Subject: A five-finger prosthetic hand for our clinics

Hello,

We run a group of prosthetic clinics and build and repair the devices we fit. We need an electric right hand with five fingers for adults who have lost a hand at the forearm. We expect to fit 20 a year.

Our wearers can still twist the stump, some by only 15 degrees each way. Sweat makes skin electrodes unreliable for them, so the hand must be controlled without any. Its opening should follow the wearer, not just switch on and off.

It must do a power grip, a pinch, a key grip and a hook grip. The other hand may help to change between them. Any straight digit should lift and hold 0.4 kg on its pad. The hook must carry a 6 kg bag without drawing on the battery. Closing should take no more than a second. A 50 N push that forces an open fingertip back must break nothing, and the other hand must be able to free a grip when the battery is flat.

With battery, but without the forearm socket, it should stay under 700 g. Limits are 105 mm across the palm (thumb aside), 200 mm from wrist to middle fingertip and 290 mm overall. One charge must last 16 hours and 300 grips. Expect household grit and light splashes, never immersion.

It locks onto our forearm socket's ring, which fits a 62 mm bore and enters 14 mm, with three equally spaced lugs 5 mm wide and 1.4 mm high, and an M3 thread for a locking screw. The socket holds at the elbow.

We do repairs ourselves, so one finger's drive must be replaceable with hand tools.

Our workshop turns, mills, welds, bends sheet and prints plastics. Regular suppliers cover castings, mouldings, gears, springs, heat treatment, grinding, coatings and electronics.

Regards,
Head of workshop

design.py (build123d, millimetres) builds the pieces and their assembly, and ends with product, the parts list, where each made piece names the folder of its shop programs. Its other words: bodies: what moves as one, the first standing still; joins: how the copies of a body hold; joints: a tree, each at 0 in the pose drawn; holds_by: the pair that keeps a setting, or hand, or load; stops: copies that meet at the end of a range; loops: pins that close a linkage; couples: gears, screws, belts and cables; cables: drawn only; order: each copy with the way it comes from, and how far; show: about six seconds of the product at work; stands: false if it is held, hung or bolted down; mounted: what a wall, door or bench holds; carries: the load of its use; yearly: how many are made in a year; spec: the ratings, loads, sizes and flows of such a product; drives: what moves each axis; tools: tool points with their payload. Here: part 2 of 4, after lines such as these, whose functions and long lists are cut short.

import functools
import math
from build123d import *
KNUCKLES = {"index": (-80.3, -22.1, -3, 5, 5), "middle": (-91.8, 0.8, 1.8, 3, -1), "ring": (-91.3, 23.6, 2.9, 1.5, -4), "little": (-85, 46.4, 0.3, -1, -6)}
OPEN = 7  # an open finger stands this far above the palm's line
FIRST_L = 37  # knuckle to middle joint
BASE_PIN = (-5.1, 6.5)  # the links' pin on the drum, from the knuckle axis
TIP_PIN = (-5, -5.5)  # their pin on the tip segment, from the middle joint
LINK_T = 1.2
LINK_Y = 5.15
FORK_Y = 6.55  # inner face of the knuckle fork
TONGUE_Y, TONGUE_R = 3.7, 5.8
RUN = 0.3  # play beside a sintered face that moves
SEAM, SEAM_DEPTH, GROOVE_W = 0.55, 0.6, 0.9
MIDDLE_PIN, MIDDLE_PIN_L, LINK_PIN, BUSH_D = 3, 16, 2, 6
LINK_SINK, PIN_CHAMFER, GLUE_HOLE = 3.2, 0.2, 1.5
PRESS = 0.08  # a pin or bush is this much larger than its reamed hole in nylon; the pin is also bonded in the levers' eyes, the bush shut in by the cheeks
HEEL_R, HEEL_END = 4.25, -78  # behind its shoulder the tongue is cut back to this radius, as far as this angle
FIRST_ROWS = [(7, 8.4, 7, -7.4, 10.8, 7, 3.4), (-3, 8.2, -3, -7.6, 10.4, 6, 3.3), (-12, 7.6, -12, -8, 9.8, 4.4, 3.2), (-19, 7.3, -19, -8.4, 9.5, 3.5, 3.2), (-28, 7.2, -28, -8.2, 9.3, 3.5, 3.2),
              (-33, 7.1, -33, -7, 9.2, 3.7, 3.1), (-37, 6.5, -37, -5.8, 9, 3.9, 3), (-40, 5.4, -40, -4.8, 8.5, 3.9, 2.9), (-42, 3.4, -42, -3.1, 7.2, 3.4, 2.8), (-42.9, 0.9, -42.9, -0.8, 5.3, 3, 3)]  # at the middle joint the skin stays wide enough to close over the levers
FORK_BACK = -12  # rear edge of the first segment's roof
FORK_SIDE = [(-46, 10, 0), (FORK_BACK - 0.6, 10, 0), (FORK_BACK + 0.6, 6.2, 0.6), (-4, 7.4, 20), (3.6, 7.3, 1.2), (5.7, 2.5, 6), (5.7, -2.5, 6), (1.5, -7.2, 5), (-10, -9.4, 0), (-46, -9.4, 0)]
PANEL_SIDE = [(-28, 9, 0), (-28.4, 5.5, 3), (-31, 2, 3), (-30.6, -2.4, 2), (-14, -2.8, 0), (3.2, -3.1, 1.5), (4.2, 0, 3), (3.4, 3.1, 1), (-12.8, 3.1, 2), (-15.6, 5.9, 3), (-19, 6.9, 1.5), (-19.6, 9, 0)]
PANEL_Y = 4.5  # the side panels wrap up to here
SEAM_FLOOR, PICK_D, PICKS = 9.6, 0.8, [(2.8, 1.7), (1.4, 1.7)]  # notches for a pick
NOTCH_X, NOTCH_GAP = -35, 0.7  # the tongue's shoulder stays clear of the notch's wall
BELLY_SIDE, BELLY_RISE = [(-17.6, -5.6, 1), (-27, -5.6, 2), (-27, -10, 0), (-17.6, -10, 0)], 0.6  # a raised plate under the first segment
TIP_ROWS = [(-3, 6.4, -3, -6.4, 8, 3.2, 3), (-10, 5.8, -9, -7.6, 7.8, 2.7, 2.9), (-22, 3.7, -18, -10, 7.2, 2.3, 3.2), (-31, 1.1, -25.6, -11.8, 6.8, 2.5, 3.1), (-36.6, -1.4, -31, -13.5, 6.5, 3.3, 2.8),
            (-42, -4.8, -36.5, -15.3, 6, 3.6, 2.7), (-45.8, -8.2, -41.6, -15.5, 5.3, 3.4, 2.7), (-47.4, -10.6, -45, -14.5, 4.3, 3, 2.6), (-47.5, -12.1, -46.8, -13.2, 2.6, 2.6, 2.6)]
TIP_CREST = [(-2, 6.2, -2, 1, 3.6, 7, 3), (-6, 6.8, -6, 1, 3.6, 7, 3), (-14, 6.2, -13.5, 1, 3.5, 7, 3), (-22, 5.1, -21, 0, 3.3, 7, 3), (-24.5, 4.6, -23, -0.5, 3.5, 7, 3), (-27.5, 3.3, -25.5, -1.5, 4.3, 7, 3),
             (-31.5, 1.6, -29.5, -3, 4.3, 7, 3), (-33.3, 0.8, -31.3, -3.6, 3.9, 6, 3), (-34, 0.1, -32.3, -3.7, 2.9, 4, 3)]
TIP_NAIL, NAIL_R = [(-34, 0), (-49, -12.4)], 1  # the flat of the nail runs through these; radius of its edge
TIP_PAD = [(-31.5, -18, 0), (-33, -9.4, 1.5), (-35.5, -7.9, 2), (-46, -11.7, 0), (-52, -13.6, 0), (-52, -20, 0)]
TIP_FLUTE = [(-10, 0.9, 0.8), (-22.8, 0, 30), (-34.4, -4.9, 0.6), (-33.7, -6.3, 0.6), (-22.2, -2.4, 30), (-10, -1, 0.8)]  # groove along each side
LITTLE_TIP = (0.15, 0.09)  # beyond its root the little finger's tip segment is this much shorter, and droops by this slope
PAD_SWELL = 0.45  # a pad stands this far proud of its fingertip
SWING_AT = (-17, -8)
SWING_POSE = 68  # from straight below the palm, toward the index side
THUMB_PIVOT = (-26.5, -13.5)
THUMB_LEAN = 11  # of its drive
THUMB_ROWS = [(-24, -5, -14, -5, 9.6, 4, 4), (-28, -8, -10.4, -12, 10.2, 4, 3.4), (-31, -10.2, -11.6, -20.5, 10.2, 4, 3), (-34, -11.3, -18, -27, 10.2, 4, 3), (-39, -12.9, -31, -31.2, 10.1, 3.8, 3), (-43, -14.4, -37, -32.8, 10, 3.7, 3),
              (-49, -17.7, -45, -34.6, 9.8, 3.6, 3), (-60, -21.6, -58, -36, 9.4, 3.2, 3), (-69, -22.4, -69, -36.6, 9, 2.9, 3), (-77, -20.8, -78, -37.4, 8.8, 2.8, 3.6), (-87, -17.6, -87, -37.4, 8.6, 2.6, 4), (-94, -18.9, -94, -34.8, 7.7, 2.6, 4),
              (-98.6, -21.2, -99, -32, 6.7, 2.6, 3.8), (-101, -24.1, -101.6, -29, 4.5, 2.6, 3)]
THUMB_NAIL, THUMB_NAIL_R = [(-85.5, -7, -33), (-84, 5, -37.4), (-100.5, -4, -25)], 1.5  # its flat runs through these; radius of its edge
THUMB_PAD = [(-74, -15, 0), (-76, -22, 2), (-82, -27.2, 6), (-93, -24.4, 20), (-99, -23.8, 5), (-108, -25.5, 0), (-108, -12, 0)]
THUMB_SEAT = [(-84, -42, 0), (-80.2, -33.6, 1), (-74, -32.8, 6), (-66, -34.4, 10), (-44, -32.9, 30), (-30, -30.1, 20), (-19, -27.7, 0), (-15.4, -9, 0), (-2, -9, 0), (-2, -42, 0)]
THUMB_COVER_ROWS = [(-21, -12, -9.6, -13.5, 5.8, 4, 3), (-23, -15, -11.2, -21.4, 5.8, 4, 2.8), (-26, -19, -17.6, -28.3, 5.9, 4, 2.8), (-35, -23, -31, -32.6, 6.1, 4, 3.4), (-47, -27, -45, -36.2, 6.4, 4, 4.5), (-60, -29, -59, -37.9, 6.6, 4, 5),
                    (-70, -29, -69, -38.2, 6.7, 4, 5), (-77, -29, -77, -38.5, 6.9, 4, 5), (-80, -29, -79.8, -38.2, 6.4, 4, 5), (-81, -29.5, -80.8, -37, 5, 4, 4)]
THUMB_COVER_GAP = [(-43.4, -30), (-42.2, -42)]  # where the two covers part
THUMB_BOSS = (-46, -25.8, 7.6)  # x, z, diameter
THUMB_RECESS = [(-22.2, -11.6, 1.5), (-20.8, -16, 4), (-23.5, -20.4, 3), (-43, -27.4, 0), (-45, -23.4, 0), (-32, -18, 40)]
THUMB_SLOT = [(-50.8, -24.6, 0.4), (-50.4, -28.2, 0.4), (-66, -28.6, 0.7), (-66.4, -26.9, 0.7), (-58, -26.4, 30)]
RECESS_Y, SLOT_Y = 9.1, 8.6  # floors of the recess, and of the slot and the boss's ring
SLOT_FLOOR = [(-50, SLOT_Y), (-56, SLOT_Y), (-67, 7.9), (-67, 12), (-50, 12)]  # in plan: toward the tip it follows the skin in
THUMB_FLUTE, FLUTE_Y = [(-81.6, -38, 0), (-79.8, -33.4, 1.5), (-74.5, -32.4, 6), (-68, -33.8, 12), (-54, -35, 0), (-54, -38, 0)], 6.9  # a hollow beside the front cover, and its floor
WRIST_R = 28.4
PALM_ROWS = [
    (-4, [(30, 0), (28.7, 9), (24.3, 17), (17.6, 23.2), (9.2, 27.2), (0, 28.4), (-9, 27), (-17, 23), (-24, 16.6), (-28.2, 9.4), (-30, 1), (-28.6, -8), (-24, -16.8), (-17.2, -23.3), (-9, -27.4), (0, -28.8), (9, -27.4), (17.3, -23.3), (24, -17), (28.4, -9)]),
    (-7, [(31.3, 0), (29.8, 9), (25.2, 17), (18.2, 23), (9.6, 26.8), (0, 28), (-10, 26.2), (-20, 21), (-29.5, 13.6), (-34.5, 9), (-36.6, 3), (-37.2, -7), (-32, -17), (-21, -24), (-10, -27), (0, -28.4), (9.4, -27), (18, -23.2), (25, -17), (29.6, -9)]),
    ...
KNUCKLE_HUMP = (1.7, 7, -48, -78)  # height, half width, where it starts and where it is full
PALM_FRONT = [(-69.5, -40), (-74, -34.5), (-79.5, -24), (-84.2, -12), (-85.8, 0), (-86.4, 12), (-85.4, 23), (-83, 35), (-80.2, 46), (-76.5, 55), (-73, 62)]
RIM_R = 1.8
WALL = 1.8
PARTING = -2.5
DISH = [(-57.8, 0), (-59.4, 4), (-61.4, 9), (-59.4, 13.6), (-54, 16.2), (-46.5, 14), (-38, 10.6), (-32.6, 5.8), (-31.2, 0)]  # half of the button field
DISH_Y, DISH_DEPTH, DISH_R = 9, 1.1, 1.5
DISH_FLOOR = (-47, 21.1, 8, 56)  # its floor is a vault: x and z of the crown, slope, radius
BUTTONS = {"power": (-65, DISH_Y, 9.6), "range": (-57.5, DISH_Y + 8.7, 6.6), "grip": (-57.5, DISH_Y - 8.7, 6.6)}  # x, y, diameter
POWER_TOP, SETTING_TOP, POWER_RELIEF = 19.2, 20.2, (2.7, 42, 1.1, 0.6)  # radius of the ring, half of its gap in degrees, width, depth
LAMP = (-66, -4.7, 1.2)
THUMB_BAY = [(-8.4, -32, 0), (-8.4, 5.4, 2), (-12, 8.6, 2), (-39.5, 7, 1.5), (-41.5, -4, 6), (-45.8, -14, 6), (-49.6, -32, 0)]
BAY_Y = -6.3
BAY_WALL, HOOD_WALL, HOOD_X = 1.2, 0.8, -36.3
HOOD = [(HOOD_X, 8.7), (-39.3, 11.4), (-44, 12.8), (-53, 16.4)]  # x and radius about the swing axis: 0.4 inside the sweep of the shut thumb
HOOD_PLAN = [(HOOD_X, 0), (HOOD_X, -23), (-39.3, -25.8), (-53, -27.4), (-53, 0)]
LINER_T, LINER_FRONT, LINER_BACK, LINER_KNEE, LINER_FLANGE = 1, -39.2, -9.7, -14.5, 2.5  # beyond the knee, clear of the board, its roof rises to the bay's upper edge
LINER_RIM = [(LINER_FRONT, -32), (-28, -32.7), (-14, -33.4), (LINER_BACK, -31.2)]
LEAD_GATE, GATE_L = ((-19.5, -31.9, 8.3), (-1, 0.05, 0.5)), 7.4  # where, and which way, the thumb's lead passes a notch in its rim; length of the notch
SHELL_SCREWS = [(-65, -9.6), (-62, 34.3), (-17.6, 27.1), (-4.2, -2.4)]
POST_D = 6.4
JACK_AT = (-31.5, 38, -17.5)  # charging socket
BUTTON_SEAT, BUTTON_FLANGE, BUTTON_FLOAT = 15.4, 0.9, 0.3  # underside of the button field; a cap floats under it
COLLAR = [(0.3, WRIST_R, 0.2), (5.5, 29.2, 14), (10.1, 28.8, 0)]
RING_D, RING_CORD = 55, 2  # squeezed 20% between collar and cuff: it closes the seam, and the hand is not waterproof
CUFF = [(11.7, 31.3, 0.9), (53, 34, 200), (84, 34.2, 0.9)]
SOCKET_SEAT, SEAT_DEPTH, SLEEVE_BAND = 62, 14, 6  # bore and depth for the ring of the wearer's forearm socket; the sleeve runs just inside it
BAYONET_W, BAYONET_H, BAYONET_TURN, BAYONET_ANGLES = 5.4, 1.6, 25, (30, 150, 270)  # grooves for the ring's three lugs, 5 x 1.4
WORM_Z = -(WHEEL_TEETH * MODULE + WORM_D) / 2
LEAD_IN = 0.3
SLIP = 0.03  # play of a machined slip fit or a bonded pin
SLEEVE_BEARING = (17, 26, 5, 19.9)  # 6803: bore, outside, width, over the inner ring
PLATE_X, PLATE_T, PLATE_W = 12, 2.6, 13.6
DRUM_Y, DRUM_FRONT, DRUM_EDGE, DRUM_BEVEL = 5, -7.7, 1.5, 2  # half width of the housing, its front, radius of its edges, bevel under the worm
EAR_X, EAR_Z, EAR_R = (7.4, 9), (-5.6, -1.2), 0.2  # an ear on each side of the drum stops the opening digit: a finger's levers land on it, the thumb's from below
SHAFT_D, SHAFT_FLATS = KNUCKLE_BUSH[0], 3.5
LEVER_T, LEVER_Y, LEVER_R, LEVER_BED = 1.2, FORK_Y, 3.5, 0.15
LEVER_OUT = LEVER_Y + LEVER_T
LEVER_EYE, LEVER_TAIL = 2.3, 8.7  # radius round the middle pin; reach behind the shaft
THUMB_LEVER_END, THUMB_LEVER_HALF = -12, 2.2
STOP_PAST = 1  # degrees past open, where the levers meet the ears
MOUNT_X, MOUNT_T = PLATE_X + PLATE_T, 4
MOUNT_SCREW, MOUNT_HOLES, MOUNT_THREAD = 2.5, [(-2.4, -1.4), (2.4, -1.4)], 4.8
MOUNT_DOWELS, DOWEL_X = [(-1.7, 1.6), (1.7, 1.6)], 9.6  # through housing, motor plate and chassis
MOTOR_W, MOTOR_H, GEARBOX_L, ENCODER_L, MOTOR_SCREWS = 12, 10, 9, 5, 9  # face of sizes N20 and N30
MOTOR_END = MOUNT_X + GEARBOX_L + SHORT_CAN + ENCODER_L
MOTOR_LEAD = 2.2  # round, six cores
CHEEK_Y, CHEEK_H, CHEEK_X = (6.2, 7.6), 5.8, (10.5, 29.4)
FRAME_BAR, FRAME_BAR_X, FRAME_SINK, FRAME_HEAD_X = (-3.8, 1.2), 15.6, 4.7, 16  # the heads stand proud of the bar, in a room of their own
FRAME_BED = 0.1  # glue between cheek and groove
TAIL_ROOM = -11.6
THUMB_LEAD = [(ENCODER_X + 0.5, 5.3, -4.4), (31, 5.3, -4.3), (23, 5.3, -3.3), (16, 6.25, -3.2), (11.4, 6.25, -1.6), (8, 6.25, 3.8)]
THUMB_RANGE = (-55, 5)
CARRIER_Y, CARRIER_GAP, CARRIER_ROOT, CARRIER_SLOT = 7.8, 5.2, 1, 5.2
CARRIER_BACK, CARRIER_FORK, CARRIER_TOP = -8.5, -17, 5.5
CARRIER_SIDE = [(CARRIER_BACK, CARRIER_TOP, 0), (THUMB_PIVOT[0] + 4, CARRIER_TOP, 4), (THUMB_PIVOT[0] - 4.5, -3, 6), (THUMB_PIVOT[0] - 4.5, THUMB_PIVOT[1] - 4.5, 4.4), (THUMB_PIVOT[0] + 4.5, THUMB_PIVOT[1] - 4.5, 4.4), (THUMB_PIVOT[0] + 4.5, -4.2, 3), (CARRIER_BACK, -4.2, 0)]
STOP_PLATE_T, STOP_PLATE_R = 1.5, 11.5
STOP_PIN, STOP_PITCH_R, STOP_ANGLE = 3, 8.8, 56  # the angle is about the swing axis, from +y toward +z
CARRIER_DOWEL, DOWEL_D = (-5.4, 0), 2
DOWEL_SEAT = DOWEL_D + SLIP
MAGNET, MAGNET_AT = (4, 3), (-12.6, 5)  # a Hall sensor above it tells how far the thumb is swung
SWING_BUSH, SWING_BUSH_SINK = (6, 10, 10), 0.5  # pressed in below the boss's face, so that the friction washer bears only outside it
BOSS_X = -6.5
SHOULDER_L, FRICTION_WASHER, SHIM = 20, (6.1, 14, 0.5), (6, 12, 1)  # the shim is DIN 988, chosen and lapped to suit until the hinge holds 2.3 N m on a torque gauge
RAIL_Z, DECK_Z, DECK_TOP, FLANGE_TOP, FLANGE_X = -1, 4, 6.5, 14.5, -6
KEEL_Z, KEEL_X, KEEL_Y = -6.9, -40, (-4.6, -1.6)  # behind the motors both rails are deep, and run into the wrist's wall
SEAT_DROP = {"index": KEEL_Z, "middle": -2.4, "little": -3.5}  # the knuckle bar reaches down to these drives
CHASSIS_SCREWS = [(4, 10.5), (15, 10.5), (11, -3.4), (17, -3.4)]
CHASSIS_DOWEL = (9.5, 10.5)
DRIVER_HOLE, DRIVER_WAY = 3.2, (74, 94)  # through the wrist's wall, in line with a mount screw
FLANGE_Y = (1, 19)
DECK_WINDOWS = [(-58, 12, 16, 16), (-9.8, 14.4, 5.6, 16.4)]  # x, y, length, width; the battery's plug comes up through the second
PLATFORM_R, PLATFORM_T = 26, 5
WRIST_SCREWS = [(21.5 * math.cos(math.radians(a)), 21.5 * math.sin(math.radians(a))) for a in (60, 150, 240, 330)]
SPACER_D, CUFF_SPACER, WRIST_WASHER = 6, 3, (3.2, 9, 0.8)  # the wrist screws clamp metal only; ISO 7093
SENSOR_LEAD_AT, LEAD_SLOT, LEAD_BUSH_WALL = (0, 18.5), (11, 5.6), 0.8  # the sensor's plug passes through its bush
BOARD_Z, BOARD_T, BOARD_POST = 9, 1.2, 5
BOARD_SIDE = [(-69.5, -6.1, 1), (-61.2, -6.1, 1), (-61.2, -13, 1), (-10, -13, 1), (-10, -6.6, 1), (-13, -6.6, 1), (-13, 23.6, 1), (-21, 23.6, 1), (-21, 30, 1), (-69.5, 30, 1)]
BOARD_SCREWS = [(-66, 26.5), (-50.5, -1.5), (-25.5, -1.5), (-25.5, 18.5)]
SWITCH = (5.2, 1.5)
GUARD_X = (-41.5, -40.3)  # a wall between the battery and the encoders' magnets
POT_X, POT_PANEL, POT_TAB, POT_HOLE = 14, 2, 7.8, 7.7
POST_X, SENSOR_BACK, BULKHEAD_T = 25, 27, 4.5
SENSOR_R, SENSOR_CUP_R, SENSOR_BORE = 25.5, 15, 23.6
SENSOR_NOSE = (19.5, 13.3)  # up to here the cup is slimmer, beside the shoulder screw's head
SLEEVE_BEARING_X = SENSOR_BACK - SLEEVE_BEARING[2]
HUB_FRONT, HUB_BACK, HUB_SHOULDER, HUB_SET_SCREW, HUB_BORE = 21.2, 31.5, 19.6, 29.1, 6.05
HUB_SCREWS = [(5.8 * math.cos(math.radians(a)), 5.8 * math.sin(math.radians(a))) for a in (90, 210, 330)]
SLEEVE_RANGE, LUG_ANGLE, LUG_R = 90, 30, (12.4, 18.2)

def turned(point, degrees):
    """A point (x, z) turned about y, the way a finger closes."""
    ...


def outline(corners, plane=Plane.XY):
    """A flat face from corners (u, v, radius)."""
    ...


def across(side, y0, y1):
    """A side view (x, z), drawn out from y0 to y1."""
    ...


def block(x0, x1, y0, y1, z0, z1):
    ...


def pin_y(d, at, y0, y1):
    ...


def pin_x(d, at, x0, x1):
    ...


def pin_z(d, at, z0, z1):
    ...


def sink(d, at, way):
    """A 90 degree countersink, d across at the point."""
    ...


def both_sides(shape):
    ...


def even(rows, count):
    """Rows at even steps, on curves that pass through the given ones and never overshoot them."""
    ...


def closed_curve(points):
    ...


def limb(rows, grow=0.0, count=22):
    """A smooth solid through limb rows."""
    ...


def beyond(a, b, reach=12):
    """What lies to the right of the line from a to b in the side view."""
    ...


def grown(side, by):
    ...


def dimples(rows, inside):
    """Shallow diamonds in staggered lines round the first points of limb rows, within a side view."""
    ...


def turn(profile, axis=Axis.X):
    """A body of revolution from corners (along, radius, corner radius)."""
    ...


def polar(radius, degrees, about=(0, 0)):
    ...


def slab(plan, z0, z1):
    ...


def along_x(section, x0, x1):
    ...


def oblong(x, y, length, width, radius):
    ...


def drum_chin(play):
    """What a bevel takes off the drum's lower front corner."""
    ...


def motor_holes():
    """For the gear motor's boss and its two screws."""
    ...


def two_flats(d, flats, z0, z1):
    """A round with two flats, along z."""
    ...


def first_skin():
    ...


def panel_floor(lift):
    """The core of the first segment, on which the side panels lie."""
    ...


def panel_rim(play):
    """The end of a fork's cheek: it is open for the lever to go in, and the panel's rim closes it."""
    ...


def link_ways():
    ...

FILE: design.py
def make_first_segment():
    """A frame with a fork at each end, bonded on the two steel levers that carry its load; the knuckle axis is y, the finger points along -x."""
    middle = (-FIRST_L, 0)
    with BuildPart() as segment:
        add(first_skin())
        add(limb(FIRST_ROWS, BELLY_RISE) & across(BELLY_SIDE, -12, 12))
        add([side - panel_floor(0) for side in both_sides(across(grown(PANEL_SIDE, SEAM), PANEL_Y - SEAM, 12))], mode=Mode.SUBTRACT)  # beds of the side panels
        add(block(FORK_BACK, 8, -FORK_Y, FORK_Y, -10, 10), mode=Mode.SUBTRACT)  # knuckle fork
        add(across([(-10, 6.6), (-15.6, 6.6, 2), (-18, 1, 6), (-17, -10), (-10, -10)], -LINK_Y - 0.2, LINK_Y + 0.2), mode=Mode.SUBTRACT)  # room for the drum's nose
        add(link_ways(), mode=Mode.SUBTRACT)
        add(both_sides(across(grown(lever_side(), LEVER_BED), LEVER_Y - 0.1, LEVER_OUT + 0.1)), mode=Mode.SUBTRACT)  # beds of the levers, which run on under the skin to the middle pin
        add(both_sides(panel_rim(LEVER_BED)), mode=Mode.SUBTRACT)
        add([pin_y(2 * (HEEL_R + RUN), middle, -TONGUE_Y - RUN, TONGUE_Y + RUN), across([(-46, 10), (NOTCH_X, 10), (NOTCH_X, 3.4), (-29.6, 2.9, 2), (-27.4, -2.5), (-27.4, -10), (-46, -10)], -TONGUE_Y - RUN, TONGUE_Y + RUN)], mode=Mode.SUBTRACT)  # middle fork and its notch
        add(across([(-44, -2.1), (-36, -3.4, 0), (-32, -1, 1), (-27.6, -2, 3), (-26.6, -10), (-44, -10)], -LINK_Y, LINK_Y), mode=Mode.SUBTRACT)  # room for the tip's lug
        add(pin_y(MIDDLE_PIN - PRESS, middle, -10, 10), mode=Mode.SUBTRACT)
        add(both_sides(pin_y(3.7, middle, LEVER_OUT, 10)), mode=Mode.SUBTRACT)  # the pin lies sunk
    return segment.part


def make_near_panel():
    """Side panel: it shuts in the lever and the knuckle shaft."""
    rim = across(FORK_SIDE, -12, 0) & panel_rim(LEVER_BED - 0.1)
    with BuildPart() as panel:
        add(limb(FIRST_ROWS))
        add(across(PANEL_SIDE, -12, -PANEL_Y) + rim, mode=Mode.INTERSECT)
        add([panel_floor(0.05), link_ways()[1]], mode=Mode.SUBTRACT)
        add(across(grown(PANEL_SIDE, SEAM), -12, -SEAM_FLOOR) - across(PANEL_SIDE, -12, 0), mode=Mode.SUBTRACT)  # the seam runs on round its end
        add([pin_y(PICK_D, at, -12, -SEAM_FLOOR) for at in PICKS], mode=Mode.SUBTRACT)
    return panel.part


def make_far_panel():
    with BuildPart() as panel:
        add(make_near_panel().mirror(Plane.XZ))
    return panel.part


def tip_point(point, little):
    """The little finger's tip segment is the others', shortened and bent down beyond its root."""
    x, z, *rest = point
    past = min(x + 10, 0) * little
    return (x - past * LITTLE_TIP[0], z + LITTLE_TIP[1] * max(past, -28), *rest)


def tip_rows(rows, little):
    return [(*tip_point(row[:2], little), *tip_point(row[2:4], little), *row[4:]) for row in rows]


@functools.cache
def tip_skin(little):
    with BuildPart() as skin:
        add(limb(tip_rows(TIP_ROWS, little), count=26))
        add(beyond(*(tip_point(p, little) for p in TIP_NAIL)), mode=Mode.SUBTRACT)
        fillet(skin.faces().filter_by(GeomType.PLANE).sort_by(Axis.X)[1].edges(), NAIL_R)
    return skin.part


def pad_key(little, play):
    """A rib of the pad, in a slot of the tip."""
    (xa, za, _), (xb, zb, _) = (tip_point(p, little) for p in TIP_PAD[2:4])
    at = lambda t, up: (xa + t * (xb - xa), za + t * (zb - za) + up)
    return across([at(0.12, -1), at(0.12, 1.4 + play), at(0.6, 1.4 + play), at(0.6, -1)], -1.5 - play, 1.5 + play)


def tip_segment(little):
    """The middle joint's axis is y."""
    crest = tip_rows(TIP_CREST, little)
    groove = [(xa - GROOVE_W * (k > 6), za + 2, xb - GROOVE_W * (k > 6), zb - 1, half + GROOVE_W, 5, 5) for k, (xa, za, xb, zb, half, *_) in enumerate(crest)]
    flute, shoulder = [tip_point(p, little) for p in TIP_FLUTE], FIRST_L + NOTCH_X - NOTCH_GAP
    with BuildPart() as segment:
        add(tip_skin(little))
        add(across([tip_point(p, little) for p in TIP_PAD], -9, 9), mode=Mode.SUBTRACT)
        add(pad_key(little, 0.05), mode=Mode.SUBTRACT)
        add(limb(groove) - limb(tip_rows(TIP_ROWS, little), -SEAM_DEPTH, 26), mode=Mode.SUBTRACT)  # groove round the raised panel
        add(limb(crest, count=26))
        add(both_sides(across(flute, 5.6, 9)), mode=Mode.SUBTRACT)
        add([pin_y(2 * TONGUE_R + 1, (0, 0), -10, 10), across([(0, 9), (-4.6, 9), (-4.6, 3), (0, 3)], -10, 10) - block(-9, 1, -TONGUE_Y, TONGUE_Y, 0, 10)], mode=Mode.SUBTRACT)
        add(across([(0, 1), (-6.2, 1), (-7.4, -2.6, 3), (-11.5, -9), (0, -9)], -10, 10), mode=Mode.SUBTRACT)  # the belly is cut back, to fold
        add(across([(TONGUE_R, TONGUE_R, TONGUE_R), (-8, TONGUE_R + 0.5), (-12, 0), (-10, -5.4), (-6.2, -8.8, 2.2), (TONGUE_R, -4.2, 5.4)], -TONGUE_Y, TONGUE_Y))  # tongue and lug
        add(across([(shoulder, 9), (shoulder, 0), (0, 0), polar(9, HEEL_END), (9, -9), (9, 9)], -5, 5) - pin_y(2 * HEEL_R, (0, 0), -5, 5), mode=Mode.SUBTRACT)  # shoulder and heel
        add(pin_y(3.8, TIP_PIN, RUN - LINK_Y, LINK_Y - RUN))
        add([pin_y(BUSH_D - PRESS, (0, 0), -5, 5), pin_y(LINK_PIN, TIP_PIN, -6, 6), pin_z(GLUE_HOLE, (TIP_PIN[0], 0), -10, TIP_PIN[1])], mode=Mode.SUBTRACT)
    return segment.part


def make_tip_segment():
    return tip_segment(False)


def make_little_tip_segment():
    return tip_segment(True)


def finger_pad(little):
    side = [tip_point(p, little) for p in TIP_PAD]
    rows = [(xb, zb - PAD_SWELL, xa, za, half + PAD_SWELL, 3.4, full) for xa, za, xb, zb, half, full, _ in tip_rows(TIP_ROWS, little)[2:]]
    with BuildPart() as pad:
        add(limb(rows, count=12))
        add(across(side, -9, 9), mode=Mode.INTERSECT)
        add(pad_key(little, 0))
        add(dimples(rows, grown(side, -0.8)), mode=Mode.SUBTRACT)
    return pad.part


def make_finger_pad():
    return finger_pad(False)


def make_little_pad():
    return finger_pad(True)


LINK_L = math.dist(turned(BASE_PIN, OPEN), (TIP_PIN[0] - FIRST_L, TIP_PIN[1]))


def link_outline():
    """From the drum's pin along -x: it arches over the knuckle shaft and dips under the middle pin."""
    return outline([(2.1, 2, 2), (-5, 2.5, 10), (-22, 1.1, 40), (-32, -0.1, 4), (-LINK_L + 1.2, 2, 2), (-LINK_L - 2, 2, 1.95), (-LINK_L - 2, -1.95, 1.85), (-30, -3, 20), (-14, -1.2, 30), (-4, -1.2, 3), (-1.2, -2.1, 2), (2.1, -2.1, 2)])


def link(sunk):
    with BuildPart() as plate:
        add(Solid.extrude(link_outline(), (0, 0, LINK_T)))
        add([pin_z(LINK_PIN, (x, 0), -1, 2) for x in (0, -LINK_L)], mode=Mode.SUBTRACT)
        add(sink(LINK_SINK, (-LINK_L, 0, LINK_T * sunk), (0, 0, 1 - 2 * sunk)), mode=Mode.SUBTRACT)
    return plate.part


def make_near_link():
    return link(True)


def make_far_link():
    return link(False)


def lever_side():
    """From the eye round the middle pin to the tail, which lies flat on the drum's ear at the stop."""
    on_ear = lambda x, up, radius: (*turned((x, EAR_Z[1] + up), OPEN + STOP_PAST), radius)
    nose = -FIRST_L - LEVER_EYE
    return [(3, LEVER_R, 4), (-6, LEVER_R, 20), (nose, LEVER_EYE, LEVER_EYE), (nose, -LEVER_EYE, LEVER_EYE), (-6, -LEVER_R, 20), (3, -LEVER_R, 3), on_ear(EAR_X[0] - 0.8, 0, 1), on_ear(LEVER_TAIL, 0, 0), on_ear(LEVER_TAIL, 2.2, 1)]


def thumb_lever_side():
    """Its tail comes up flat under the drum's ear at the stop."""
    under_ear = lambda x, down, radius: (*turned((x, EAR_Z[0] - down), 90 - THUMB_LEAN + THUMB_RANGE[0] - STOP_PAST), radius)
    arm = [(-2, LEVER_R, 3), (-5, THUMB_LEVER_HALF, 3), (THUMB_LEVER_END, THUMB_LEVER_HALF, 1.5)]
    return [*arm, *((x, -z, r) for x, z, r in arm[::-1]), (0, -LEVER_R, 8), under_ear(EAR_X[0] - 0.9, 3.6, 2), under_ear(EAR_X[1], 1, 0.5), under_ear(EAR_X[1], 0, 0), under_ear(EAR_X[0] - 0.9, 0, 0.8), (LEVER_R + 0.5, LEVER_R, LEVER_R)]


def lever(side, eyes):
    with BuildPart() as plate:
        add(slab(side, 0, LEVER_T))
        add([two_flats(SHAFT_D + SLIP, SHAFT_FLATS, 0, LEVER_T), *(pin_z(MIDDLE_PIN + SLIP, at, 0, LEVER_T) for at in eyes)], mode=Mode.SUBTRACT)
    return plate.part


def make_lever():
    """The first segment's bone: it takes the shaft's torque straight to the middle pin, so that neither nylon nor glue carries it."""
    return lever(lever_side(), [(-FIRST_L, 0)])


def make_thumb_lever():
    """Holds the shaft in a close pocket of the carrier's leg."""
    return lever(thumb_lever_side(), [])


# ---------------------------------------------------------------- thumb
THUMB_DRIVE = Pos(THUMB_PIVOT[0], 0, THUMB_PIVOT[1]) * Rot(0, -THUMB_LEAN, 0) * Rot(0, 0, 180)  # the drive's place in the thumb's frame


@functools.cache
def thumb_skin():
    a, b, c = map(Vector, THUMB_NAIL)
    nail = Plane((a + b + c) / 3, x_dir=c - a, z_dir=(c - a).cross(b - a))
    with BuildPart() as skin:
        add(limb(THUMB_ROWS, count=34))
        add(nail * block(-16, 22, -16, 16, 0, 12), mode=Mode.SUBTRACT)
        fillet(skin.faces().filter_by(GeomType.PLANE).sort_by(SortBy.AREA)[-1].edges(), THUMB_NAIL_R)
    return skin.part


def thumb_key(play):
    """A rib of the pad, in a slot of the thumb."""
    return block(-82 + play, -92 - play, -2 - play, 2 + play, -23, -27.2 - play)


def carrier_room(wedge):
    """wedge: how far the heel may rise behind the carrier's leg."""
    x, z = THUMB_PIVOT
    return across([(x - 5.6, 2), (x - 5.6, z - 5.2, 5), (x + 4, z - 5.2, 4), (x + 10, z - 5.2 + wedge, 1), (x + 18, z - 11.6), (0, z - 11.6), (0, 2)], -CARRIER_Y - RUN, CARRIER_Y + RUN)

def make_thumb_frame():
    """The thumb's motor plate, of the same steel: two ears straddle the housing, and two cheeks carry the thumb beside the gear motor."""
    (inner, outer), low, high = CHEEK_Y, WORM_Z - CHEEK_H / 2, WORM_Z + CHEEK_H / 2
    half = [(DRUM_Y, FRAME_BAR[1], 1), (DRUM_Y, high, 1.6), (outer, high, 0), (outer, low, 0), (inner, low, 0), (4, WORM_Z - DRUM_Y, 1)]
    with BuildPart() as frame:
        add(along_x([*half, *((-y, z, r) for y, z, r in half[::-1])], PLATE_X, FRAME_BAR_X))
        add(block(MOUNT_X, FRAME_BAR_X, -outer, outer, -20, FRAME_BAR[0]), mode=Mode.SUBTRACT)
        add([*both_sides(block(MOUNT_X, CHEEK_X[1], inner, outer, low, high)), *both_sides(block(CHEEK_X[0], PLATE_X, DRUM_Y + SLIP / 2, outer, low, high))])
        add([*motor_holes(), *both_sides(pin_x(4.2, (MOTOR_SCREWS / 2, WORM_Z), CHEEK_X[0], PLATE_X))], mode=Mode.SUBTRACT)
        add([cut for at in MOUNT_HOLES for cut in (pin_x(MOUNT_SCREW + 0.2, at, PLATE_X, FRAME_BAR_X), sink(FRAME_SINK, (FRAME_BAR_X, *at), (-1, 0, 0)))], mode=Mode.SUBTRACT)
    return frame.part


def make_thumb():
    """One rigid body, shut on its inner side. It slides over its drive, and is bonded on the frame's cheeks."""
    x, z, d = THUMB_BOSS
    wide, floor, top = CHEEK_Y[0] + 0.75, WORM_Z - MOTOR_H / 2 - 0.15, WORM_Z + MOTOR_H / 2 + 0.4
    boss = pin_y(d - 1.8, (x, z), SLOT_Y - 0.3, 9.7)
    lead_way = Edge.make_spline([Vector(*point) for point in THUMB_LEAD])
    room = [block(-20, PLATE_X + 0.2, -wide, wide, WORM_Z, 14), block(0, MOUNT_X + FRAME_BED, -wide, wide, WORM_Z, top), block(-20, MOUNT_X + GEARBOX_L + 0.5, -MOTOR_W / 2 - 0.25, MOTOR_W / 2 + 0.25, floor, top),
            along_x(oblong(0, FRAME_BAR[1] + 0.2 - 5, 2 * DRUM_Y + 0.4, 10, 1.2), 0, FRAME_HEAD_X + 0.2),
            pin_x(MOTOR_W + 0.5, (0, WORM_Z), 0, MOTOR_END + 0.8) & block(0, 60, -8, 8, floor, top), block(20, MOTOR_END + 0.8, -5.2, 5.2, floor - 3, floor + 3),
            block(-20, CHEEK_X[1] + FRAME_BED, -CHEEK_Y[1] - FRAME_BED, CHEEK_Y[1] + FRAME_BED, WORM_Z - CHEEK_H / 2 - FRAME_BED, WORM_Z + CHEEK_H / 2 + FRAME_BED),  # grooves of the cheeks
            across([(-20, 0.6), (EAR_X[0] - 2, 0.6), (EAR_X[0], EAR_Z[1] + RUN), (EAR_X[1] + RUN, EAR_Z[1] + RUN), (EAR_X[1] + RUN, TAIL_ROOM, 4.5), (-20, TAIL_ROOM)], -CARRIER_Y - RUN, CARRIER_Y + RUN),  # for the ears and the levers' tails
            Solid.sweep(Face(Wire.make_circle(MOTOR_LEAD / 2 + 0.2, Plane(lead_way @ 0, z_dir=lead_way % 0))), Wire([lead_way])), block(0, MOTOR_END + 0.8, 3.8, MOTOR_W / 2 + 0.25, WORM_Z, -3.4), block(0, MOUNT_X + FRAME_BED, 0, wide, WORM_Z, -2)]  # way of the lead, open toward the motor
    with BuildPart() as thumb:
        add(thumb_skin())
        add(across(grown(THUMB_PAD, SEAM), -12, 12) - limb(THUMB_ROWS, -SEAM_DEPTH, 34), mode=Mode.SUBTRACT)  # seam round the pad
        add([across(THUMB_PAD, -12, 12), thumb_key(0.05), across(THUMB_SEAT, -7.3, 7.3)], mode=Mode.SUBTRACT)  # beds of the pad and the covers
        add([*both_sides(across(THUMB_RECESS, RECESS_Y, 12)), *both_sides(across(THUMB_SLOT, 0, 12) & slab(SLOT_FLOOR, -40, 0)), *both_sides(across(THUMB_FLUTE, FLUTE_Y, 12))], mode=Mode.SUBTRACT)
        add(both_sides(pin_y(d, (x, z), SLOT_Y + 0.1, 12)), mode=Mode.SUBTRACT)
        add(both_sides(boss.fillet(0.9, boss.edges().filter_by(GeomType.CIRCLE).sort_by(Axis.Y)[-1:])))
        add([carrier_room(0.9), *(THUMB_DRIVE * part for part in room)], mode=Mode.SUBTRACT)
    return thumb.part


def thumb_cover(side):
    (xa, za), (xb, zb) = THUMB_COVER_GAP
    floor = WORM_Z - MOTOR_H / 2 - 0.15
    with BuildPart() as cover:
        add(limb(THUMB_COVER_ROWS, count=28))
        add(across(THUMB_SEAT, -9, 9), mode=Mode.INTERSECT)
        add(across([(xa + side * 0.6, za), (xb + side * 0.6, zb), (xb + side * 60, zb), (xb + side * 60, 0), (xa + side * 0.6, 0)], -9, 9), mode=Mode.INTERSECT)
        add([carrier_room(4.8), THUMB_DRIVE * (along_x([(-5.2, 9), (-5.2, floor + 1.7), (-3.6, floor), (3.6, floor), (5.2, floor + 1.7), (5.2, 9)], DRUM_FRONT - 0.2, MOTOR_END) - drum_chin(0.15))], mode=Mode.SUBTRACT)
    return cover.part


def make_thumb_front_cover():
    return thumb_cover(-1)


def make_thumb_heel_cover():
    return thumb_cover(1)


def make_thumb_pad():
    rows = [(xa, za + PAD_SWELL / 2, xb, zb, half + PAD_SWELL / 2, *full) for xa, za, xb, zb, half, *full in THUMB_ROWS[8:]]
    with BuildPart() as pad:
        add(limb(rows, count=12))
        add(across(THUMB_PAD, -12, 12), mode=Mode.INTERSECT)
        add(thumb_key(0))
        add(dimples(rows, grown(THUMB_PAD, -0.8)), mode=Mode.SUBTRACT)
    return pad.part


def make_thumb_carrier():
    """A fork on a shoulder screw. The thumb's shaft enters its open legs, and a lever in each leg holds it."""
    x, z = THUMB_PIVOT
    with BuildPart() as carrier:
        add(across(CARRIER_SIDE, -CARRIER_Y, CARRIER_Y))
        add(slab(oblong(CARRIER_FORK - 15, 0, 30, 2 * CARRIER_GAP, CARRIER_ROOT), -30, 10), mode=Mode.SUBTRACT)
        add([pin_y(CARRIER_SLOT, THUMB_PIVOT, -9, 9), block(x - 6, x, -9, 9, z - CARRIER_SLOT / 2, z + CARRIER_SLOT / 2)], mode=Mode.SUBTRACT)
        add(both_sides(across(Pos(x, z) * Rot(0, 0, -90) * grown(thumb_lever_side(), SLIP), LEVER_Y, 9)), mode=Mode.SUBTRACT)
        add(both_sides(block(x - 6, x + 6, LEVER_Y, 9, z - 6, z)), mode=Mode.SUBTRACT)  # the levers' tails stand free
        add([pin_x(5, (0, 0), CARRIER_FORK - 1, CARRIER_BACK), pin_x(DOWEL_SEAT, CARRIER_DOWEL, CARRIER_BACK - 7, CARRIER_BACK)], mode=Mode.SUBTRACT)
        add(pin_z(MAGNET[0] + 0.05, MAGNET_AT, CARRIER_TOP - MAGNET[1], CARRIER_TOP), mode=Mode.SUBTRACT)
    return carrier.part


def make_stop_plate():
    """The front friction washer runs on it, and the ends of its slot stop the swing."""
    slot = [polar(STOP_PITCH_R, STOP_ANGLE + SWING_POSE * k / 2) for k in range(3)]
    with BuildPart() as plate:
        with BuildSketch():
            Circle(STOP_PLATE_R)
            Circle(2.6, mode=Mode.SUBTRACT)
            SlotArc(Edge.make_three_point_arc(*slot), STOP_PIN + 0.2, mode=Mode.SUBTRACT)
            with Locations(CARRIER_DOWEL):
                Circle(DOWEL_SEAT / 2, mode=Mode.SUBTRACT)
        extrude(amount=STOP_PLATE_T)
    return plate.part


def make_friction_washer():
    """One on each face of the platform."""
    return ring(*FRICTION_WASHER)


# ---------------------------------------------------------------- palm
def knuckle(name, rolled=True):
    x, y, z, fan, roll = KNUCKLES[name]
    return Pos(x, y, z) * Rot(0, 0, fan) * Rot(roll * rolled, 0, 0)


def on(name, x, y, radius=0):
    """A point of the plan, from a knuckle's frame."""
    point = (knuckle(name, False) * Pos(x, y, 0)).position
    return point.X, point.Y, radius


@functools.cache
def palm_sections(inset):
    """Points round the palm at even steps, inset from its skin; each section begins under the palm."""
    n = len(PALM_ROWS[0][1])
    wrist = [polar(WRIST_R * 3 / (2 + math.cos(2 * math.pi / n)), k * 360 / n) for k in range(n)]
    fine = even([(x, *(v for point in guide for v in point)) for x, guide in [(0, wrist), *PALM_ROWS]], 1200)
    rows = [min(fine, key=lambda row: abs(row[0] - fine[-1][0] * (k / 27) * (0.4 + 0.6 * k / 27))) for k in range(28)]
    height, half, start, full = KNUCKLE_HUMP
    net = lambda row, k: Vector(row[0], row[1 + k % n * 2], row[2 + k % n * 2])
    sections = []
    for before, row, after in zip([rows[0], *rows], rows, [*rows[1:], rows[-1]]):
        guide = []
        for k in range(n):
            way = (net(row, k) - net(row, k - 1)).normalized() + (net(row, k + 1) - net(row, k)).normalized()
            out = Vector(0, way.Z, -way.Y).normalized()
            slope = (net(after, k) - net(before, k)).dot(out) / (after[0] - before[0])
            guide.append(net(row, k) - out * inset * min(math.hypot(1, slope), 1.5))
        rise = min(max((row[0] - start) / (full - start), 0), 1)
        points = []
        for k in range(9 * n // 4, 21 * n // 4):
            t = k % 3 / 3
            weights = ((1 - t) ** 3, 3 * t ** 3 - 6 * t * t + 4, -3 * t ** 3 + 3 * t * t + 3 * t + 1, t ** 3)
            point = sum((guide[(k // 3 - 1 + i) % n] * (w / 6) for i, w in enumerate(weights)), Vector())
            hump = sum(math.exp(-((point.Y - y) / half) ** 2) for _, y, *_ in KNUCKLES.values()) * (1 < k / 3 % n < 8)
            points.append(point + Vector(0, 0, height * rise * rise * (3 - 2 * rise) * hump))
        sections.append(points)
    return sections


@functools.cache
def palm_loft(inset=0.0):
    return Solid.make_loft([closed_curve(points) for points in palm_sections(inset)])


def palm_plan():
    """What lies behind the arch of the knuckles."""
    arch = [Vector(x, y, -40) for x, y in PALM_FRONT]
    rim = [arch[-1], Vector(10, arch[-1].Y, -40), Vector(10, arch[0].Y, -40), arch[0]]
    return Solid.extrude(Face(Wire([Edge.make_spline(arch), *(Edge.make_line(a, b) for a, b in zip(rim, rim[1:]))])), (0, 0, 80))


def skin_height(x, y):
    return max(point.Z for point, _ in palm_loft().find_intersection_points(Axis((x, y, 0), (0, 0, 1))))


def dish():
    """The button field: sloping sides round a vaulted floor."""
    x, z, slope, radius = DISH_FLOOR
    crown = Pos(x, DISH_Y, z) * Rot(0, -slope, 0)
    points = [Vector(u - x, v) for u, v in DISH + [(u, -v) for u, v in DISH[-2:0:-1]]]
    ways = [(after - before).normalized().cross(Vector(0, 0, -1)) for before, after in zip([points[-1], *points], [*points[1:], points[0]])]
    rings = [closed_curve([p + way * 0.9 * (lift + p.Y ** 2 / (2 * radius) - DISH_DEPTH) + Vector(0, 0, lift) for p, way in zip(points, ways)]) for lift in (-3, 2)]
    return crown * (Solid.make_loft(rings, ruled=True) - Pos(0, 0, -radius) * Rot(180, 0, 0) * pin_x(2 * radius, (0, 0), -30, 30))


def knuckle_room(name):
    """The sweep of a finger's fork, and the slot for its drum."""
    near, far = -12 - 8 * (name == "index"), 12 + 8 * (name == "little")
    lean = math.sin(math.radians(KNUCKLES[name][4]))
    shifts, reach = (-6 * lean, 14 * lean), EAR_X[1] + RUN
    return [knuckle(name) * across([(-20, -30), (reach, -30), (reach, reach, reach), (-20, reach)], near, far),
            knuckle(name, False) * along_x(oblong(sum(shifts) / 2, -3.8, 2 * DRUM_Y + 0.7 + abs(shifts[0] - shifts[1]), 22.6, 1), 0, PLATE_X + 0.5)]


@functools.cache
def palm_skin():
    with BuildPart() as skin:
        add(palm_loft())
        add(palm_plan(), mode=Mode.INTERSECT)
        fillet(skin.faces().sort_by(Axis.X)[0].edges(), RIM_R)
    return skin.part


def back_skin():
    with BuildPart() as skin:
        add(palm_skin())
        add(dish(), mode=Mode.SUBTRACT)
        fillet(skin.edges(Select.LAST).sort_by(SortBy.LENGTH)[-1], DISH_R)
    return skin.part


def lip(side, x0, x1, inset, z0, z1):
    """A band inside the wall along the parting, on the little-finger side (1) or the thumb side (-1)."""
    def wall_at(points, z):
        return next(a + (b - a) * ((z - a.Z) / (b.Z - a.Z)) for a, b in zip(points, points[1:]) if (a.Z - z) * (b.Z - z) <= 0 and a.Y * side > 0)
    line = [min(wall_at(points, PARTING), wall_at(points, PARTING + 1.6), key=lambda p: p.Y * side) for points in palm_sections(WALL) if x0 < points[0].X < x1]
    outer, inner = ([Vector(p.X, p.Y - side * d, z0) for p in line] for d in (inset, 1.6))
    band = Face(Wire([Edge.make_spline(outer), Edge.make_line(outer[-1], inner[-1]), Edge.make_spline(inner[::-1]), Edge.make_line(inner[0], outer[0])]))
    return Solid.extrude(band, (0, 0, z1 - z0))


def hood(inset):
    """What stands into the bay round the index motor's tail. It is open upward, so the palm shell comes off."""
    plan = grown(HOOD_PLAN, -inset) if inset else outline(HOOD_PLAN)
    section = [*HOOD, *((x, -r) for x, r in HOOD[::-1])]
    cone = Solid.revolve(((grown(section, -inset) if inset else outline(section)) & outline([(-60, 0), (0, 0), (0, 30), (-60, 30)])).face(), 360, Axis.X)
    return slab(plan, SWING_AT[1] + inset, BOARD_Z) + (Pos(0, *SWING_AT) * cone & slab(plan, -30, 0))


def shell(side, keep, cuts):
    """The half above (1) or below (-1) the parting. keep: what stays standing inside the wall."""
    half = block(-100, 10, -50, 70, PARTING + side * 0.12, side * 40)
    fronts = [knuckle(name, False) * block(-30, 11, -14 - 8 * (name == "index"), 14 + 8 * (name == "little"), -40, 40) for name in KNUCKLES]
    bay_wall = block(THUMB_BAY[0][0] - 1, THUMB_BAY[0][0] + 1.6, -45, BAY_Y, -40, 10)
    disc = [pin_x(2 * STOP_PLATE_R + 1, SWING_AT, -12, BOSS_X + 0.2), block(-12, BOSS_X + 0.2, SWING_AT[0] - STOP_PLATE_R - 0.5, SWING_AT[0] + STOP_PLATE_R + 0.5, SWING_AT[1], PARTING)]
    front_wall = across(grown(THUMB_BAY, BAY_WALL), -45, BAY_Y + 1) & block(-60, HOOD_X + 1, -45, 0, -40, 20)
    front_wall -= hood(HOOD_WALL) if side < 0 else block(-60, 0, HOOD_PLAN[2][1] - 2 * RUN, 0, -40, 20) + block(LINER_FRONT - RUN, 0, -45, 0, -40, 20)
    with BuildPart() as room:
        add(palm_loft(WALL))
        add(block(-100, 10, -50, 70, PARTING - side, side * 40), mode=Mode.INTERSECT)
        add([*fronts, bay_wall, front_wall, *keep], mode=Mode.SUBTRACT)
    with BuildPart() as part:
        add(back_skin() if side > 0 else palm_skin())
        add(half, mode=Mode.INTERSECT)
        add(room.part, mode=Mode.SUBTRACT)
        add([across(THUMB_BAY, -45, BAY_Y) - hood(0), *disc, *(cut for name in KNUCKLES for cut in knuckle_room(name))], mode=Mode.SUBTRACT)
        add(cuts, mode=Mode.SUBTRACT)
    return part.part


def make_back_shell():
    x, y, d = BUTTONS["power"]
    keep = [slab(oblong(-51.5, DISH_Y, 41, 35, 6), BUTTON_SEAT, 40) & Pos(-55, 0, BUTTON_SEAT) * Rot(0, -DISH_FLOOR[2], 0) * block(-30, 30, -30, 50, 0, 30), *(pin_z(6, at, DECK_TOP, 40) for at in SHELL_SCREWS)]
    cuts = [Pos(x, y, skin_height(x, y) - 1.2) * Solid.make_cone(d / 2 - 0.2, d / 2 + 2.4, 2.6)]
    with BuildPart() as back:
        add(shell(1, keep, cuts))
        add([cut for x, y, d in BUTTONS.values() for cut in (pin_z(d + 2 * RUN, (x, y), 12, 30), pin_z(d + 2.2, (x, y), 12, BUTTON_SEAT + BUTTON_FLOAT))], mode=Mode.SUBTRACT)
        add([pin_z(LAMP[2] + RUN, LAMP[:2], 12, 30), pin_z(LIGHT_GUIDE[0][1] + RUN, LAMP[:2], 12, BUTTON_SEAT + 0.6), *(pin_z(3, at, DECK_TOP, DECK_TOP + 5) for at in SHELL_SCREWS)], mode=Mode.SUBTRACT)
    return back.part


POST_TOPS = [RAIL_Z, RAIL_Z, DECK_Z, KEEL_Z]
SCREW_SEATS = [RAIL_Z - 1.5] * 3 + [KEEL_Z - 2.6]


def make_palm_shell():
    """Its posts, the chassis and the back shell are drawn together by four screws; with the thumb opened it comes off past it."""
    x, y, z = JACK_AT
    guard = block(*GUARD_X, BAY_Y + 1, 29, -40, KEEL_Z - RUN)
    keep = [pin_z(13, (x, y), -40, z + 2), across([(-46, 0), (-46, -10), (-52, -20), (-52, -40), (-9, -40), (-9, 0)], BAY_Y - 1, BAY_Y + 1.4), block(-13.4, -7.5, BAY_Y - 1, BAY_Y + 2.6, -40, 0), guard, *(pin_z(POST_D, at, -40, 0) for at in SHELL_SCREWS)]
    cuts = [pin_z(11, (x, y), -40, z), pin_z(8.2, (x, y), -40, z + 3), pin_z(12.2, (x, y), z + 2, z + 6),
            block(-13.6, -7.45, BAY_Y - 1, 0, KEEL_Z - RUN, 0), pin_z(POST_D + 0.4, SHELL_SCREWS[3], KEEL_Z, 0)]  # room for the near rail
    with BuildPart() as palm:
        add(shell(-1, keep, cuts))
        add([block(*GUARD_X, KEEL_Y[1] + RUN, 29, KEEL_Z - 1, RAIL_Z - RUN), block(KEEL_X, -13.6, BAY_Y, BAY_Y + 1.4, PARTING - 1, RAIL_Z - RUN), *(pin_z(POST_D, at, PARTING - 1, top) for at, top in zip(SHELL_SCREWS, POST_TOPS) if top > PARTING)])
        add([lip(*run, inset, *span) for run in ((1, -72, -42), (-1, -67, -47)) for inset, span in ((-0.9, (PARTING - 1.8, PARTING - 0.3)), (0.3, (PARTING - 0.4, PARTING + 1.4)))])
        add([cut for at, seat in zip(SHELL_SCREWS, SCREW_SEATS) for cut in (pin_z(4.3, at, -40, seat), pin_z(2.3, at, -40, DECK_Z))], mode=Mode.SUBTRACT)
    return palm.part


def make_bay_liner():
    """Roof and upper front wall of the thumb's bay, under the board and its plugs. It lies on the deck round a board post."""
    (xa, za, _), (xb, zb, _) = THUMB_BAY[2:4]
    edge = lambda x: za + (x - xa) * (zb - za) / (xb - xa) + 0.2
    strip = lambda y, z: Wire.make_polygon([(x, y, z(x) + up) for x, up in ((-42, 0), (LINER_BACK, 0), (LINER_BACK, LINER_T), (-42, LINER_T))])
    plan = [(LINER_BACK, LINER_FLANGE), (-42, LINER_FLANGE), (-42, HOOD_PLAN[2][1] - RUN), (LINER_FRONT, HOOD_PLAN[2][1] - RUN), *LINER_RIM]
    at = Vector(LEAD_GATE[0])
    with BuildPart() as liner:
        add(Solid.make_loft([strip(LINER_FLANGE, lambda x: DECK_TOP), strip(LINER_KNEE, lambda x: DECK_TOP), strip(-34, edge)], ruled=True))
        add(hood(0) & block(-42, 0, -40, BAY_Y - 0.2, PARTING + 0.12, DECK_TOP + LINER_T))
        add(slab(plan, PARTING, 20), mode=Mode.INTERSECT)
        add([slab(grown(HOOD_PLAN, -HOOD_WALL), PARTING, 20), block(-50, HOOD_X - HOOD_WALL, BAY_Y, 10, 0, 20)], mode=Mode.SUBTRACT)
        add([pin_z(BOARD_POST + RUN, BOARD_SCREWS[2], 0, 20), slab(oblong(at.X, at.Y - 2, GATE_L, MOTOR_LEAD + 2 * RUN + 4, 1), 0, 20)], mode=Mode.SUBTRACT)
    return liner.part


BOARD_TOP = BOARD_Z + BOARD_T


def button(d, top):
    """A soft cap about z: its stem stands on the switch, and its flange keeps it under the shell."""
    foot = BOARD_TOP + SWITCH[1]
    with BuildPart() as cap:
        add(turn([(foot, 0), (foot, 1.5), (BUTTON_SEAT - BUTTON_FLANGE, 1.7), (BUTTON_SEAT - BUTTON_FLANGE, d / 2 + 0.8), (BUTTON_SEAT, d / 2 + 0.8), (BUTTON_SEAT, d / 2), (top, d / 2, 0.5), (top, 0)], Axis.Z))
    return cap.part


def make_power_button():
    """An open ring and a bar are sunk in its face, and tell it from the others by touch."""
    radius, gap, width, depth = POWER_RELIEF
    with BuildPart() as cap:
        add(button(BUTTONS["power"][2], POWER_TOP))
        with BuildSketch(Plane.XY.offset(POWER_TOP)):
            SlotArc(Edge.make_three_point_arc(*(polar(radius, angle) for angle in (gap - 180, 0, 180 - gap))), width)
            with Locations((-radius / 2, 0)):
                SlotCenterToCenter(radius, width)
        extrude(amount=-depth, mode=Mode.SUBTRACT)
    return cap.part


def make_setting_button():
    return button(BUTTONS["range"][2], SETTING_TOP)


LIGHT_GUIDE = [(BOARD_TOP + 1.4, 2.5), (BUTTON_SEAT + 0.6, LAMP[2]), (18.5, 0)]  # where each diameter begins


def make_light_guide():
    (z0, d0), (z1, d1), (z2, _) = LIGHT_GUIDE
    with BuildPart() as guide:
        add(turn([(z0, 0), (z0, d0 / 2), (z1, d0 / 2), (z1, d1 / 2), (z2, d1 / 2), (z2, 0)], Axis.Z))
    return guide.part


def chassis_plan():
    back = MOUNT_X + MOUNT_T
    return [on("index", MOUNT_X, -5.6, 0.5), on("index", back, -5.6, 1), on("index", back, 6, 2.5), (-61, -12.5, 2), (-57, -6, 2.5), (0, -5.8, 0), (0, 24.6, 0), (-7, 27.1, 10), (-17, 34.1, 6), (-32, 33.4, 20), (-57, 36, 6),
            on("little", back, -7.5, 2.5), on("little", back, 5.6, 1), on("little", MOUNT_X, 5.6, 0.5), on("little", MOUNT_X, -16, 2.5), on("ring", MOUNT_X, 6.3, 0.5), on("ring", MOUNT_X, -7), on("middle", MOUNT_X, 7), on("middle", MOUNT_X, -6.6, 0.5), on("index", MOUNT_X - 1.5, 15.6, 2.1), on("index", MOUNT_X - 1.5, 9), on("index", MOUNT_X, 7.5)]


def make_chassis():
    """A deck on two rails; its front bar has a face for each finger's drive, and the battery lies between the rails."""
    back = MOUNT_X + MOUNT_T
    with BuildPart() as chassis:
        add(slab(chassis_plan(), RAIL_Z, DECK_TOP))
        add(slab(chassis_plan(), KEEL_Z, RAIL_Z) & block(KEEL_X, 0, KEEL_Y[0], 40, KEEL_Z, RAIL_Z))
        add([slab([on(name, x, y) for x, y in ((MOUNT_X, -4.9), (back, -4.9), (back, 4.9), (MOUNT_X, 4.9))], z, RAIL_Z) for name, z in SEAT_DROP.items()])
        add(slab([on("middle", back, -6.6, 2.1), (-62, -2.7, 6), (KEEL_X - 2, KEEL_Y[1], 20), (FLANGE_X, KEEL_Y[1], 2.1), (FLANGE_X, 21.9, 3), (-16.2, 30.7, 4), (-50, 29.9, 6), on("ring", back, 6.6, 2.1), on("ring", back, -11), on("middle", back, 7)], -10, DECK_Z), mode=Mode.SUBTRACT)
        add([block(FLANGE_X, 0, *FLANGE_Y, DECK_TOP, FLANGE_TOP), *(pin_z(BOARD_POST, at, DECK_TOP, BOARD_Z) for at in BOARD_SCREWS)])
        add([slab(oblong(*window, 2.5), DECK_Z, BOARD_Z) for window in DECK_WINDOWS], mode=Mode.SUBTRACT)
        add([*(pin_z(2.2, at, -10, 10) for at in SHELL_SCREWS), *(pin_z(2, at, DECK_Z - 1.2, BOARD_Z) for at in BOARD_SCREWS)], mode=Mode.SUBTRACT)
        add([knuckle(name) * pin_x(d, at, MOUNT_X - 1, back + 1.8) for name in KNUCKLES for d, places in ((MOUNT_SCREW + 0.2, MOUNT_HOLES), (DOWEL_SEAT, MOUNT_DOWELS)) for at in places], mode=Mode.SUBTRACT)
        add([knuckle(name) * pin_x(DRIVER_HOLE, at, *DRIVER_WAY) for name in ("middle", "ring") for at in MOUNT_HOLES], mode=Mode.SUBTRACT)
        add([*(pin_x(3, at, FLANGE_X - 1, 0) for at in CHASSIS_SCREWS), pin_x(DOWEL_SEAT, CHASSIS_DOWEL, FLANGE_X, 0)], mode=Mode.SUBTRACT)
    return chassis.part


def make_control_board():
    with BuildPart() as board:
        add(slab(BOARD_SIDE, 0, BOARD_T))
        add([pin_z(2.2, at, 0, BOARD_T) for at in BOARD_SCREWS], mode=Mode.SUBTRACT)
    return board.part


# ---------------------------------------------------------------- wrist, cuff and control sleeve
STOP_AT = polar(STOP_PITCH_R, STOP_ANGLE, SWING_AT)
PLATFORM_WINDOWS = [(3, -15, 12)]

def make_wrist_platform():
    """Joins chassis and cuff; its boss carries the thumb's bush and stop pin."""
    with BuildPart() as platform:
        add(pin_x(2 * PLATFORM_R, (0, 0), 0, PLATFORM_T))
        add(along_x([(-30, 3.6, 0), (-11, 3.6, 3), (-6.8, -2.6, 3), (-6.8, -16.4, 3), (-30, -16.4, 0)], BOSS_X, 0) & pin_x(2 * PLATFORM_R, (0, 0), BOSS_X, 0))
        add([pin_x(d, at, BOSS_X, PLATFORM_T) for d, at in ((SWING_BUSH[1], SWING_AT), (STOP_PIN + SLIP, STOP_AT), (DOWEL_SEAT, CHASSIS_DOWEL))], mode=Mode.SUBTRACT)
        with BuildSketch(Plane.YZ):
            with Locations(SENSOR_LEAD_AT):
                SlotOverall(*LEAD_SLOT)
        extrude(amount=PLATFORM_T, mode=Mode.SUBTRACT)
        add([*(pin_x(3.4, at, 0, PLATFORM_T) for at in CHASSIS_SCREWS), *(pin_x(3, at, 0, PLATFORM_T) for at in WRIST_SCREWS), *(pin_x(d, (y, z), 0, PLATFORM_T) for y, z, d in PLATFORM_WINDOWS)], mode=Mode.SUBTRACT)
        add(sink(SWING_BUSH[1] + 2 * LEAD_IN, (BOSS_X, *SWING_AT), (1, 0, 0)), mode=Mode.SUBTRACT)
    return platform.part


def make_lead_bush():
    """Lines the platform's slot; its flange seats on z = 0."""
    length, width = (size - RUN for size in LEAD_SLOT)
    with BuildPart() as bush:
        with BuildSketch():
            SlotOverall(length + 2 * LEAD_BUSH_WALL, width + 2 * LEAD_BUSH_WALL)
        extrude(amount=LEAD_BUSH_WALL)
        with BuildSketch():
            SlotOverall(length, width)
        extrude(amount=-PLATFORM_T)
        with BuildSketch():
            SlotOverall(length - 2 * LEAD_BUSH_WALL, width - 2 * LEAD_BUSH_WALL)
        extrude(amount=PLATFORM_T, both=True, mode=Mode.SUBTRACT)
    return bush.part


def make_collar():
    """The dome of the wrist; it sits on the platform's rim and runs on into the cuff."""
    bore, spigot, boss = PLATFORM_R + 0.15, RING_D / 2, SPACER_D / 2 + 1.4
    with BuildPart() as collar:
        add(turn([(COLLAR[0][0], bore + 0.3), *COLLAR, (COLLAR[-1][0], spigot), (POST_X - 1, spigot), (POST_X, spigot - 0.4), (POST_X, bore), (1, bore)]))
        add([Rot(math.degrees(math.atan2(z, y)), 0, 0) * along_x([(math.hypot(y, z) - boss, -boss, boss - 0.1), (bore + 0.5, -boss), (bore + 0.5, boss), (math.hypot(y, z) - boss, boss, boss - 0.1)], PLATFORM_T, POST_X) for y, z in WRIST_SCREWS])
        add([pin_x(SPACER_D + 0.2, at, 0, POST_X) for at in WRIST_SCREWS], mode=Mode.SUBTRACT)
    return collar.part


SENSOR_PROFILE = [(POT_X, POT_HOLE / 2), (POT_X, SENSOR_NOSE[1]), SENSOR_NOSE, (SENSOR_NOSE[0], SENSOR_CUP_R), (POST_X, SENSOR_CUP_R), (POST_X, SENSOR_R), (SENSOR_BACK, SENSOR_R), (SENSOR_BACK, SLEEVE_BEARING[1] / 2 + LEAD_IN), (SENSOR_BACK - LEAD_IN, SLEEVE_BEARING[1] / 2),
                  (SLEEVE_BEARING_X, SLEEVE_BEARING[1] / 2), (SLEEVE_BEARING_X, SENSOR_BORE / 2), (POT_X + POT_PANEL, SENSOR_BORE / 2), (POT_X + POT_PANEL, POT_HOLE / 2)]


def make_sensor_housing():
    """Holds the potentiometer (M7 bush) and the sleeve's bearing (6803)."""
    with BuildPart() as housing:
        add(turn(SENSOR_PROFILE))
        add([pin_x(3, (-POT_TAB, 0), POT_X, POT_X + POT_PANEL), *(pin_x(3.4, at, POST_X, SENSOR_BACK) for at in WRIST_SCREWS)], mode=Mode.SUBTRACT)
    return housing.part


def make_sleeve_hub():
    """Turns in the bearing and is locked on the flat of the potentiometer's 6 mm shaft."""
    r = SLEEVE_BEARING[0] / 2
    with BuildPart() as hub:
        add(turn([(HUB_FRONT, 0), (HUB_FRONT, HUB_SHOULDER / 2), (SLEEVE_BEARING_X, HUB_SHOULDER / 2), (SLEEVE_BEARING_X, r), (HUB_BACK - LEAD_IN, r), (HUB_BACK, r - LEAD_IN), (HUB_BACK, 0)]))
        add([pin_x(HUB_BORE, (0, 0), 0, 40), pin_z(3, (HUB_SET_SCREW, 0), -r - 1, 0), *(pin_x(2.5, at, 0, 40) for at in HUB_SCREWS)], mode=Mode.SUBTRACT)
    return hub.part


def lug(middle, x0, x1):
    """A stop lug at that angle about the wrist's axis."""
    start, end = middle - LUG_ANGLE / 2, middle + LUG_ANGLE / 2
    return along_x([polar(LUG_R[0], start), polar(LUG_R[1], start), polar(LUG_R[1], end), polar(LUG_R[0], end)], x0, x1)


SEAT_X = CUFF[-1][0] - SEAT_DEPTH


def bayonet(angle):
    """A blind groove inside the cuff: in from the mouth, then round."""
    r, x, end = SOCKET_SEAT / 2, SEAT_X + 2, CUFF[-1][0] + 1
    half = math.degrees(BAYONET_W / 2 / r)
    sweep = lambda x1, degrees: Solid.revolve(outline([(x, r - 1), (x1, r - 1), (x1, r + BAYONET_H), (x, r + BAYONET_H)]), degrees, Axis.X)
    return Rot(angle - half, 0, 0) * (sweep(end, 2 * half) + sweep(x + BAYONET_W, 2 * half + BAYONET_TURN))
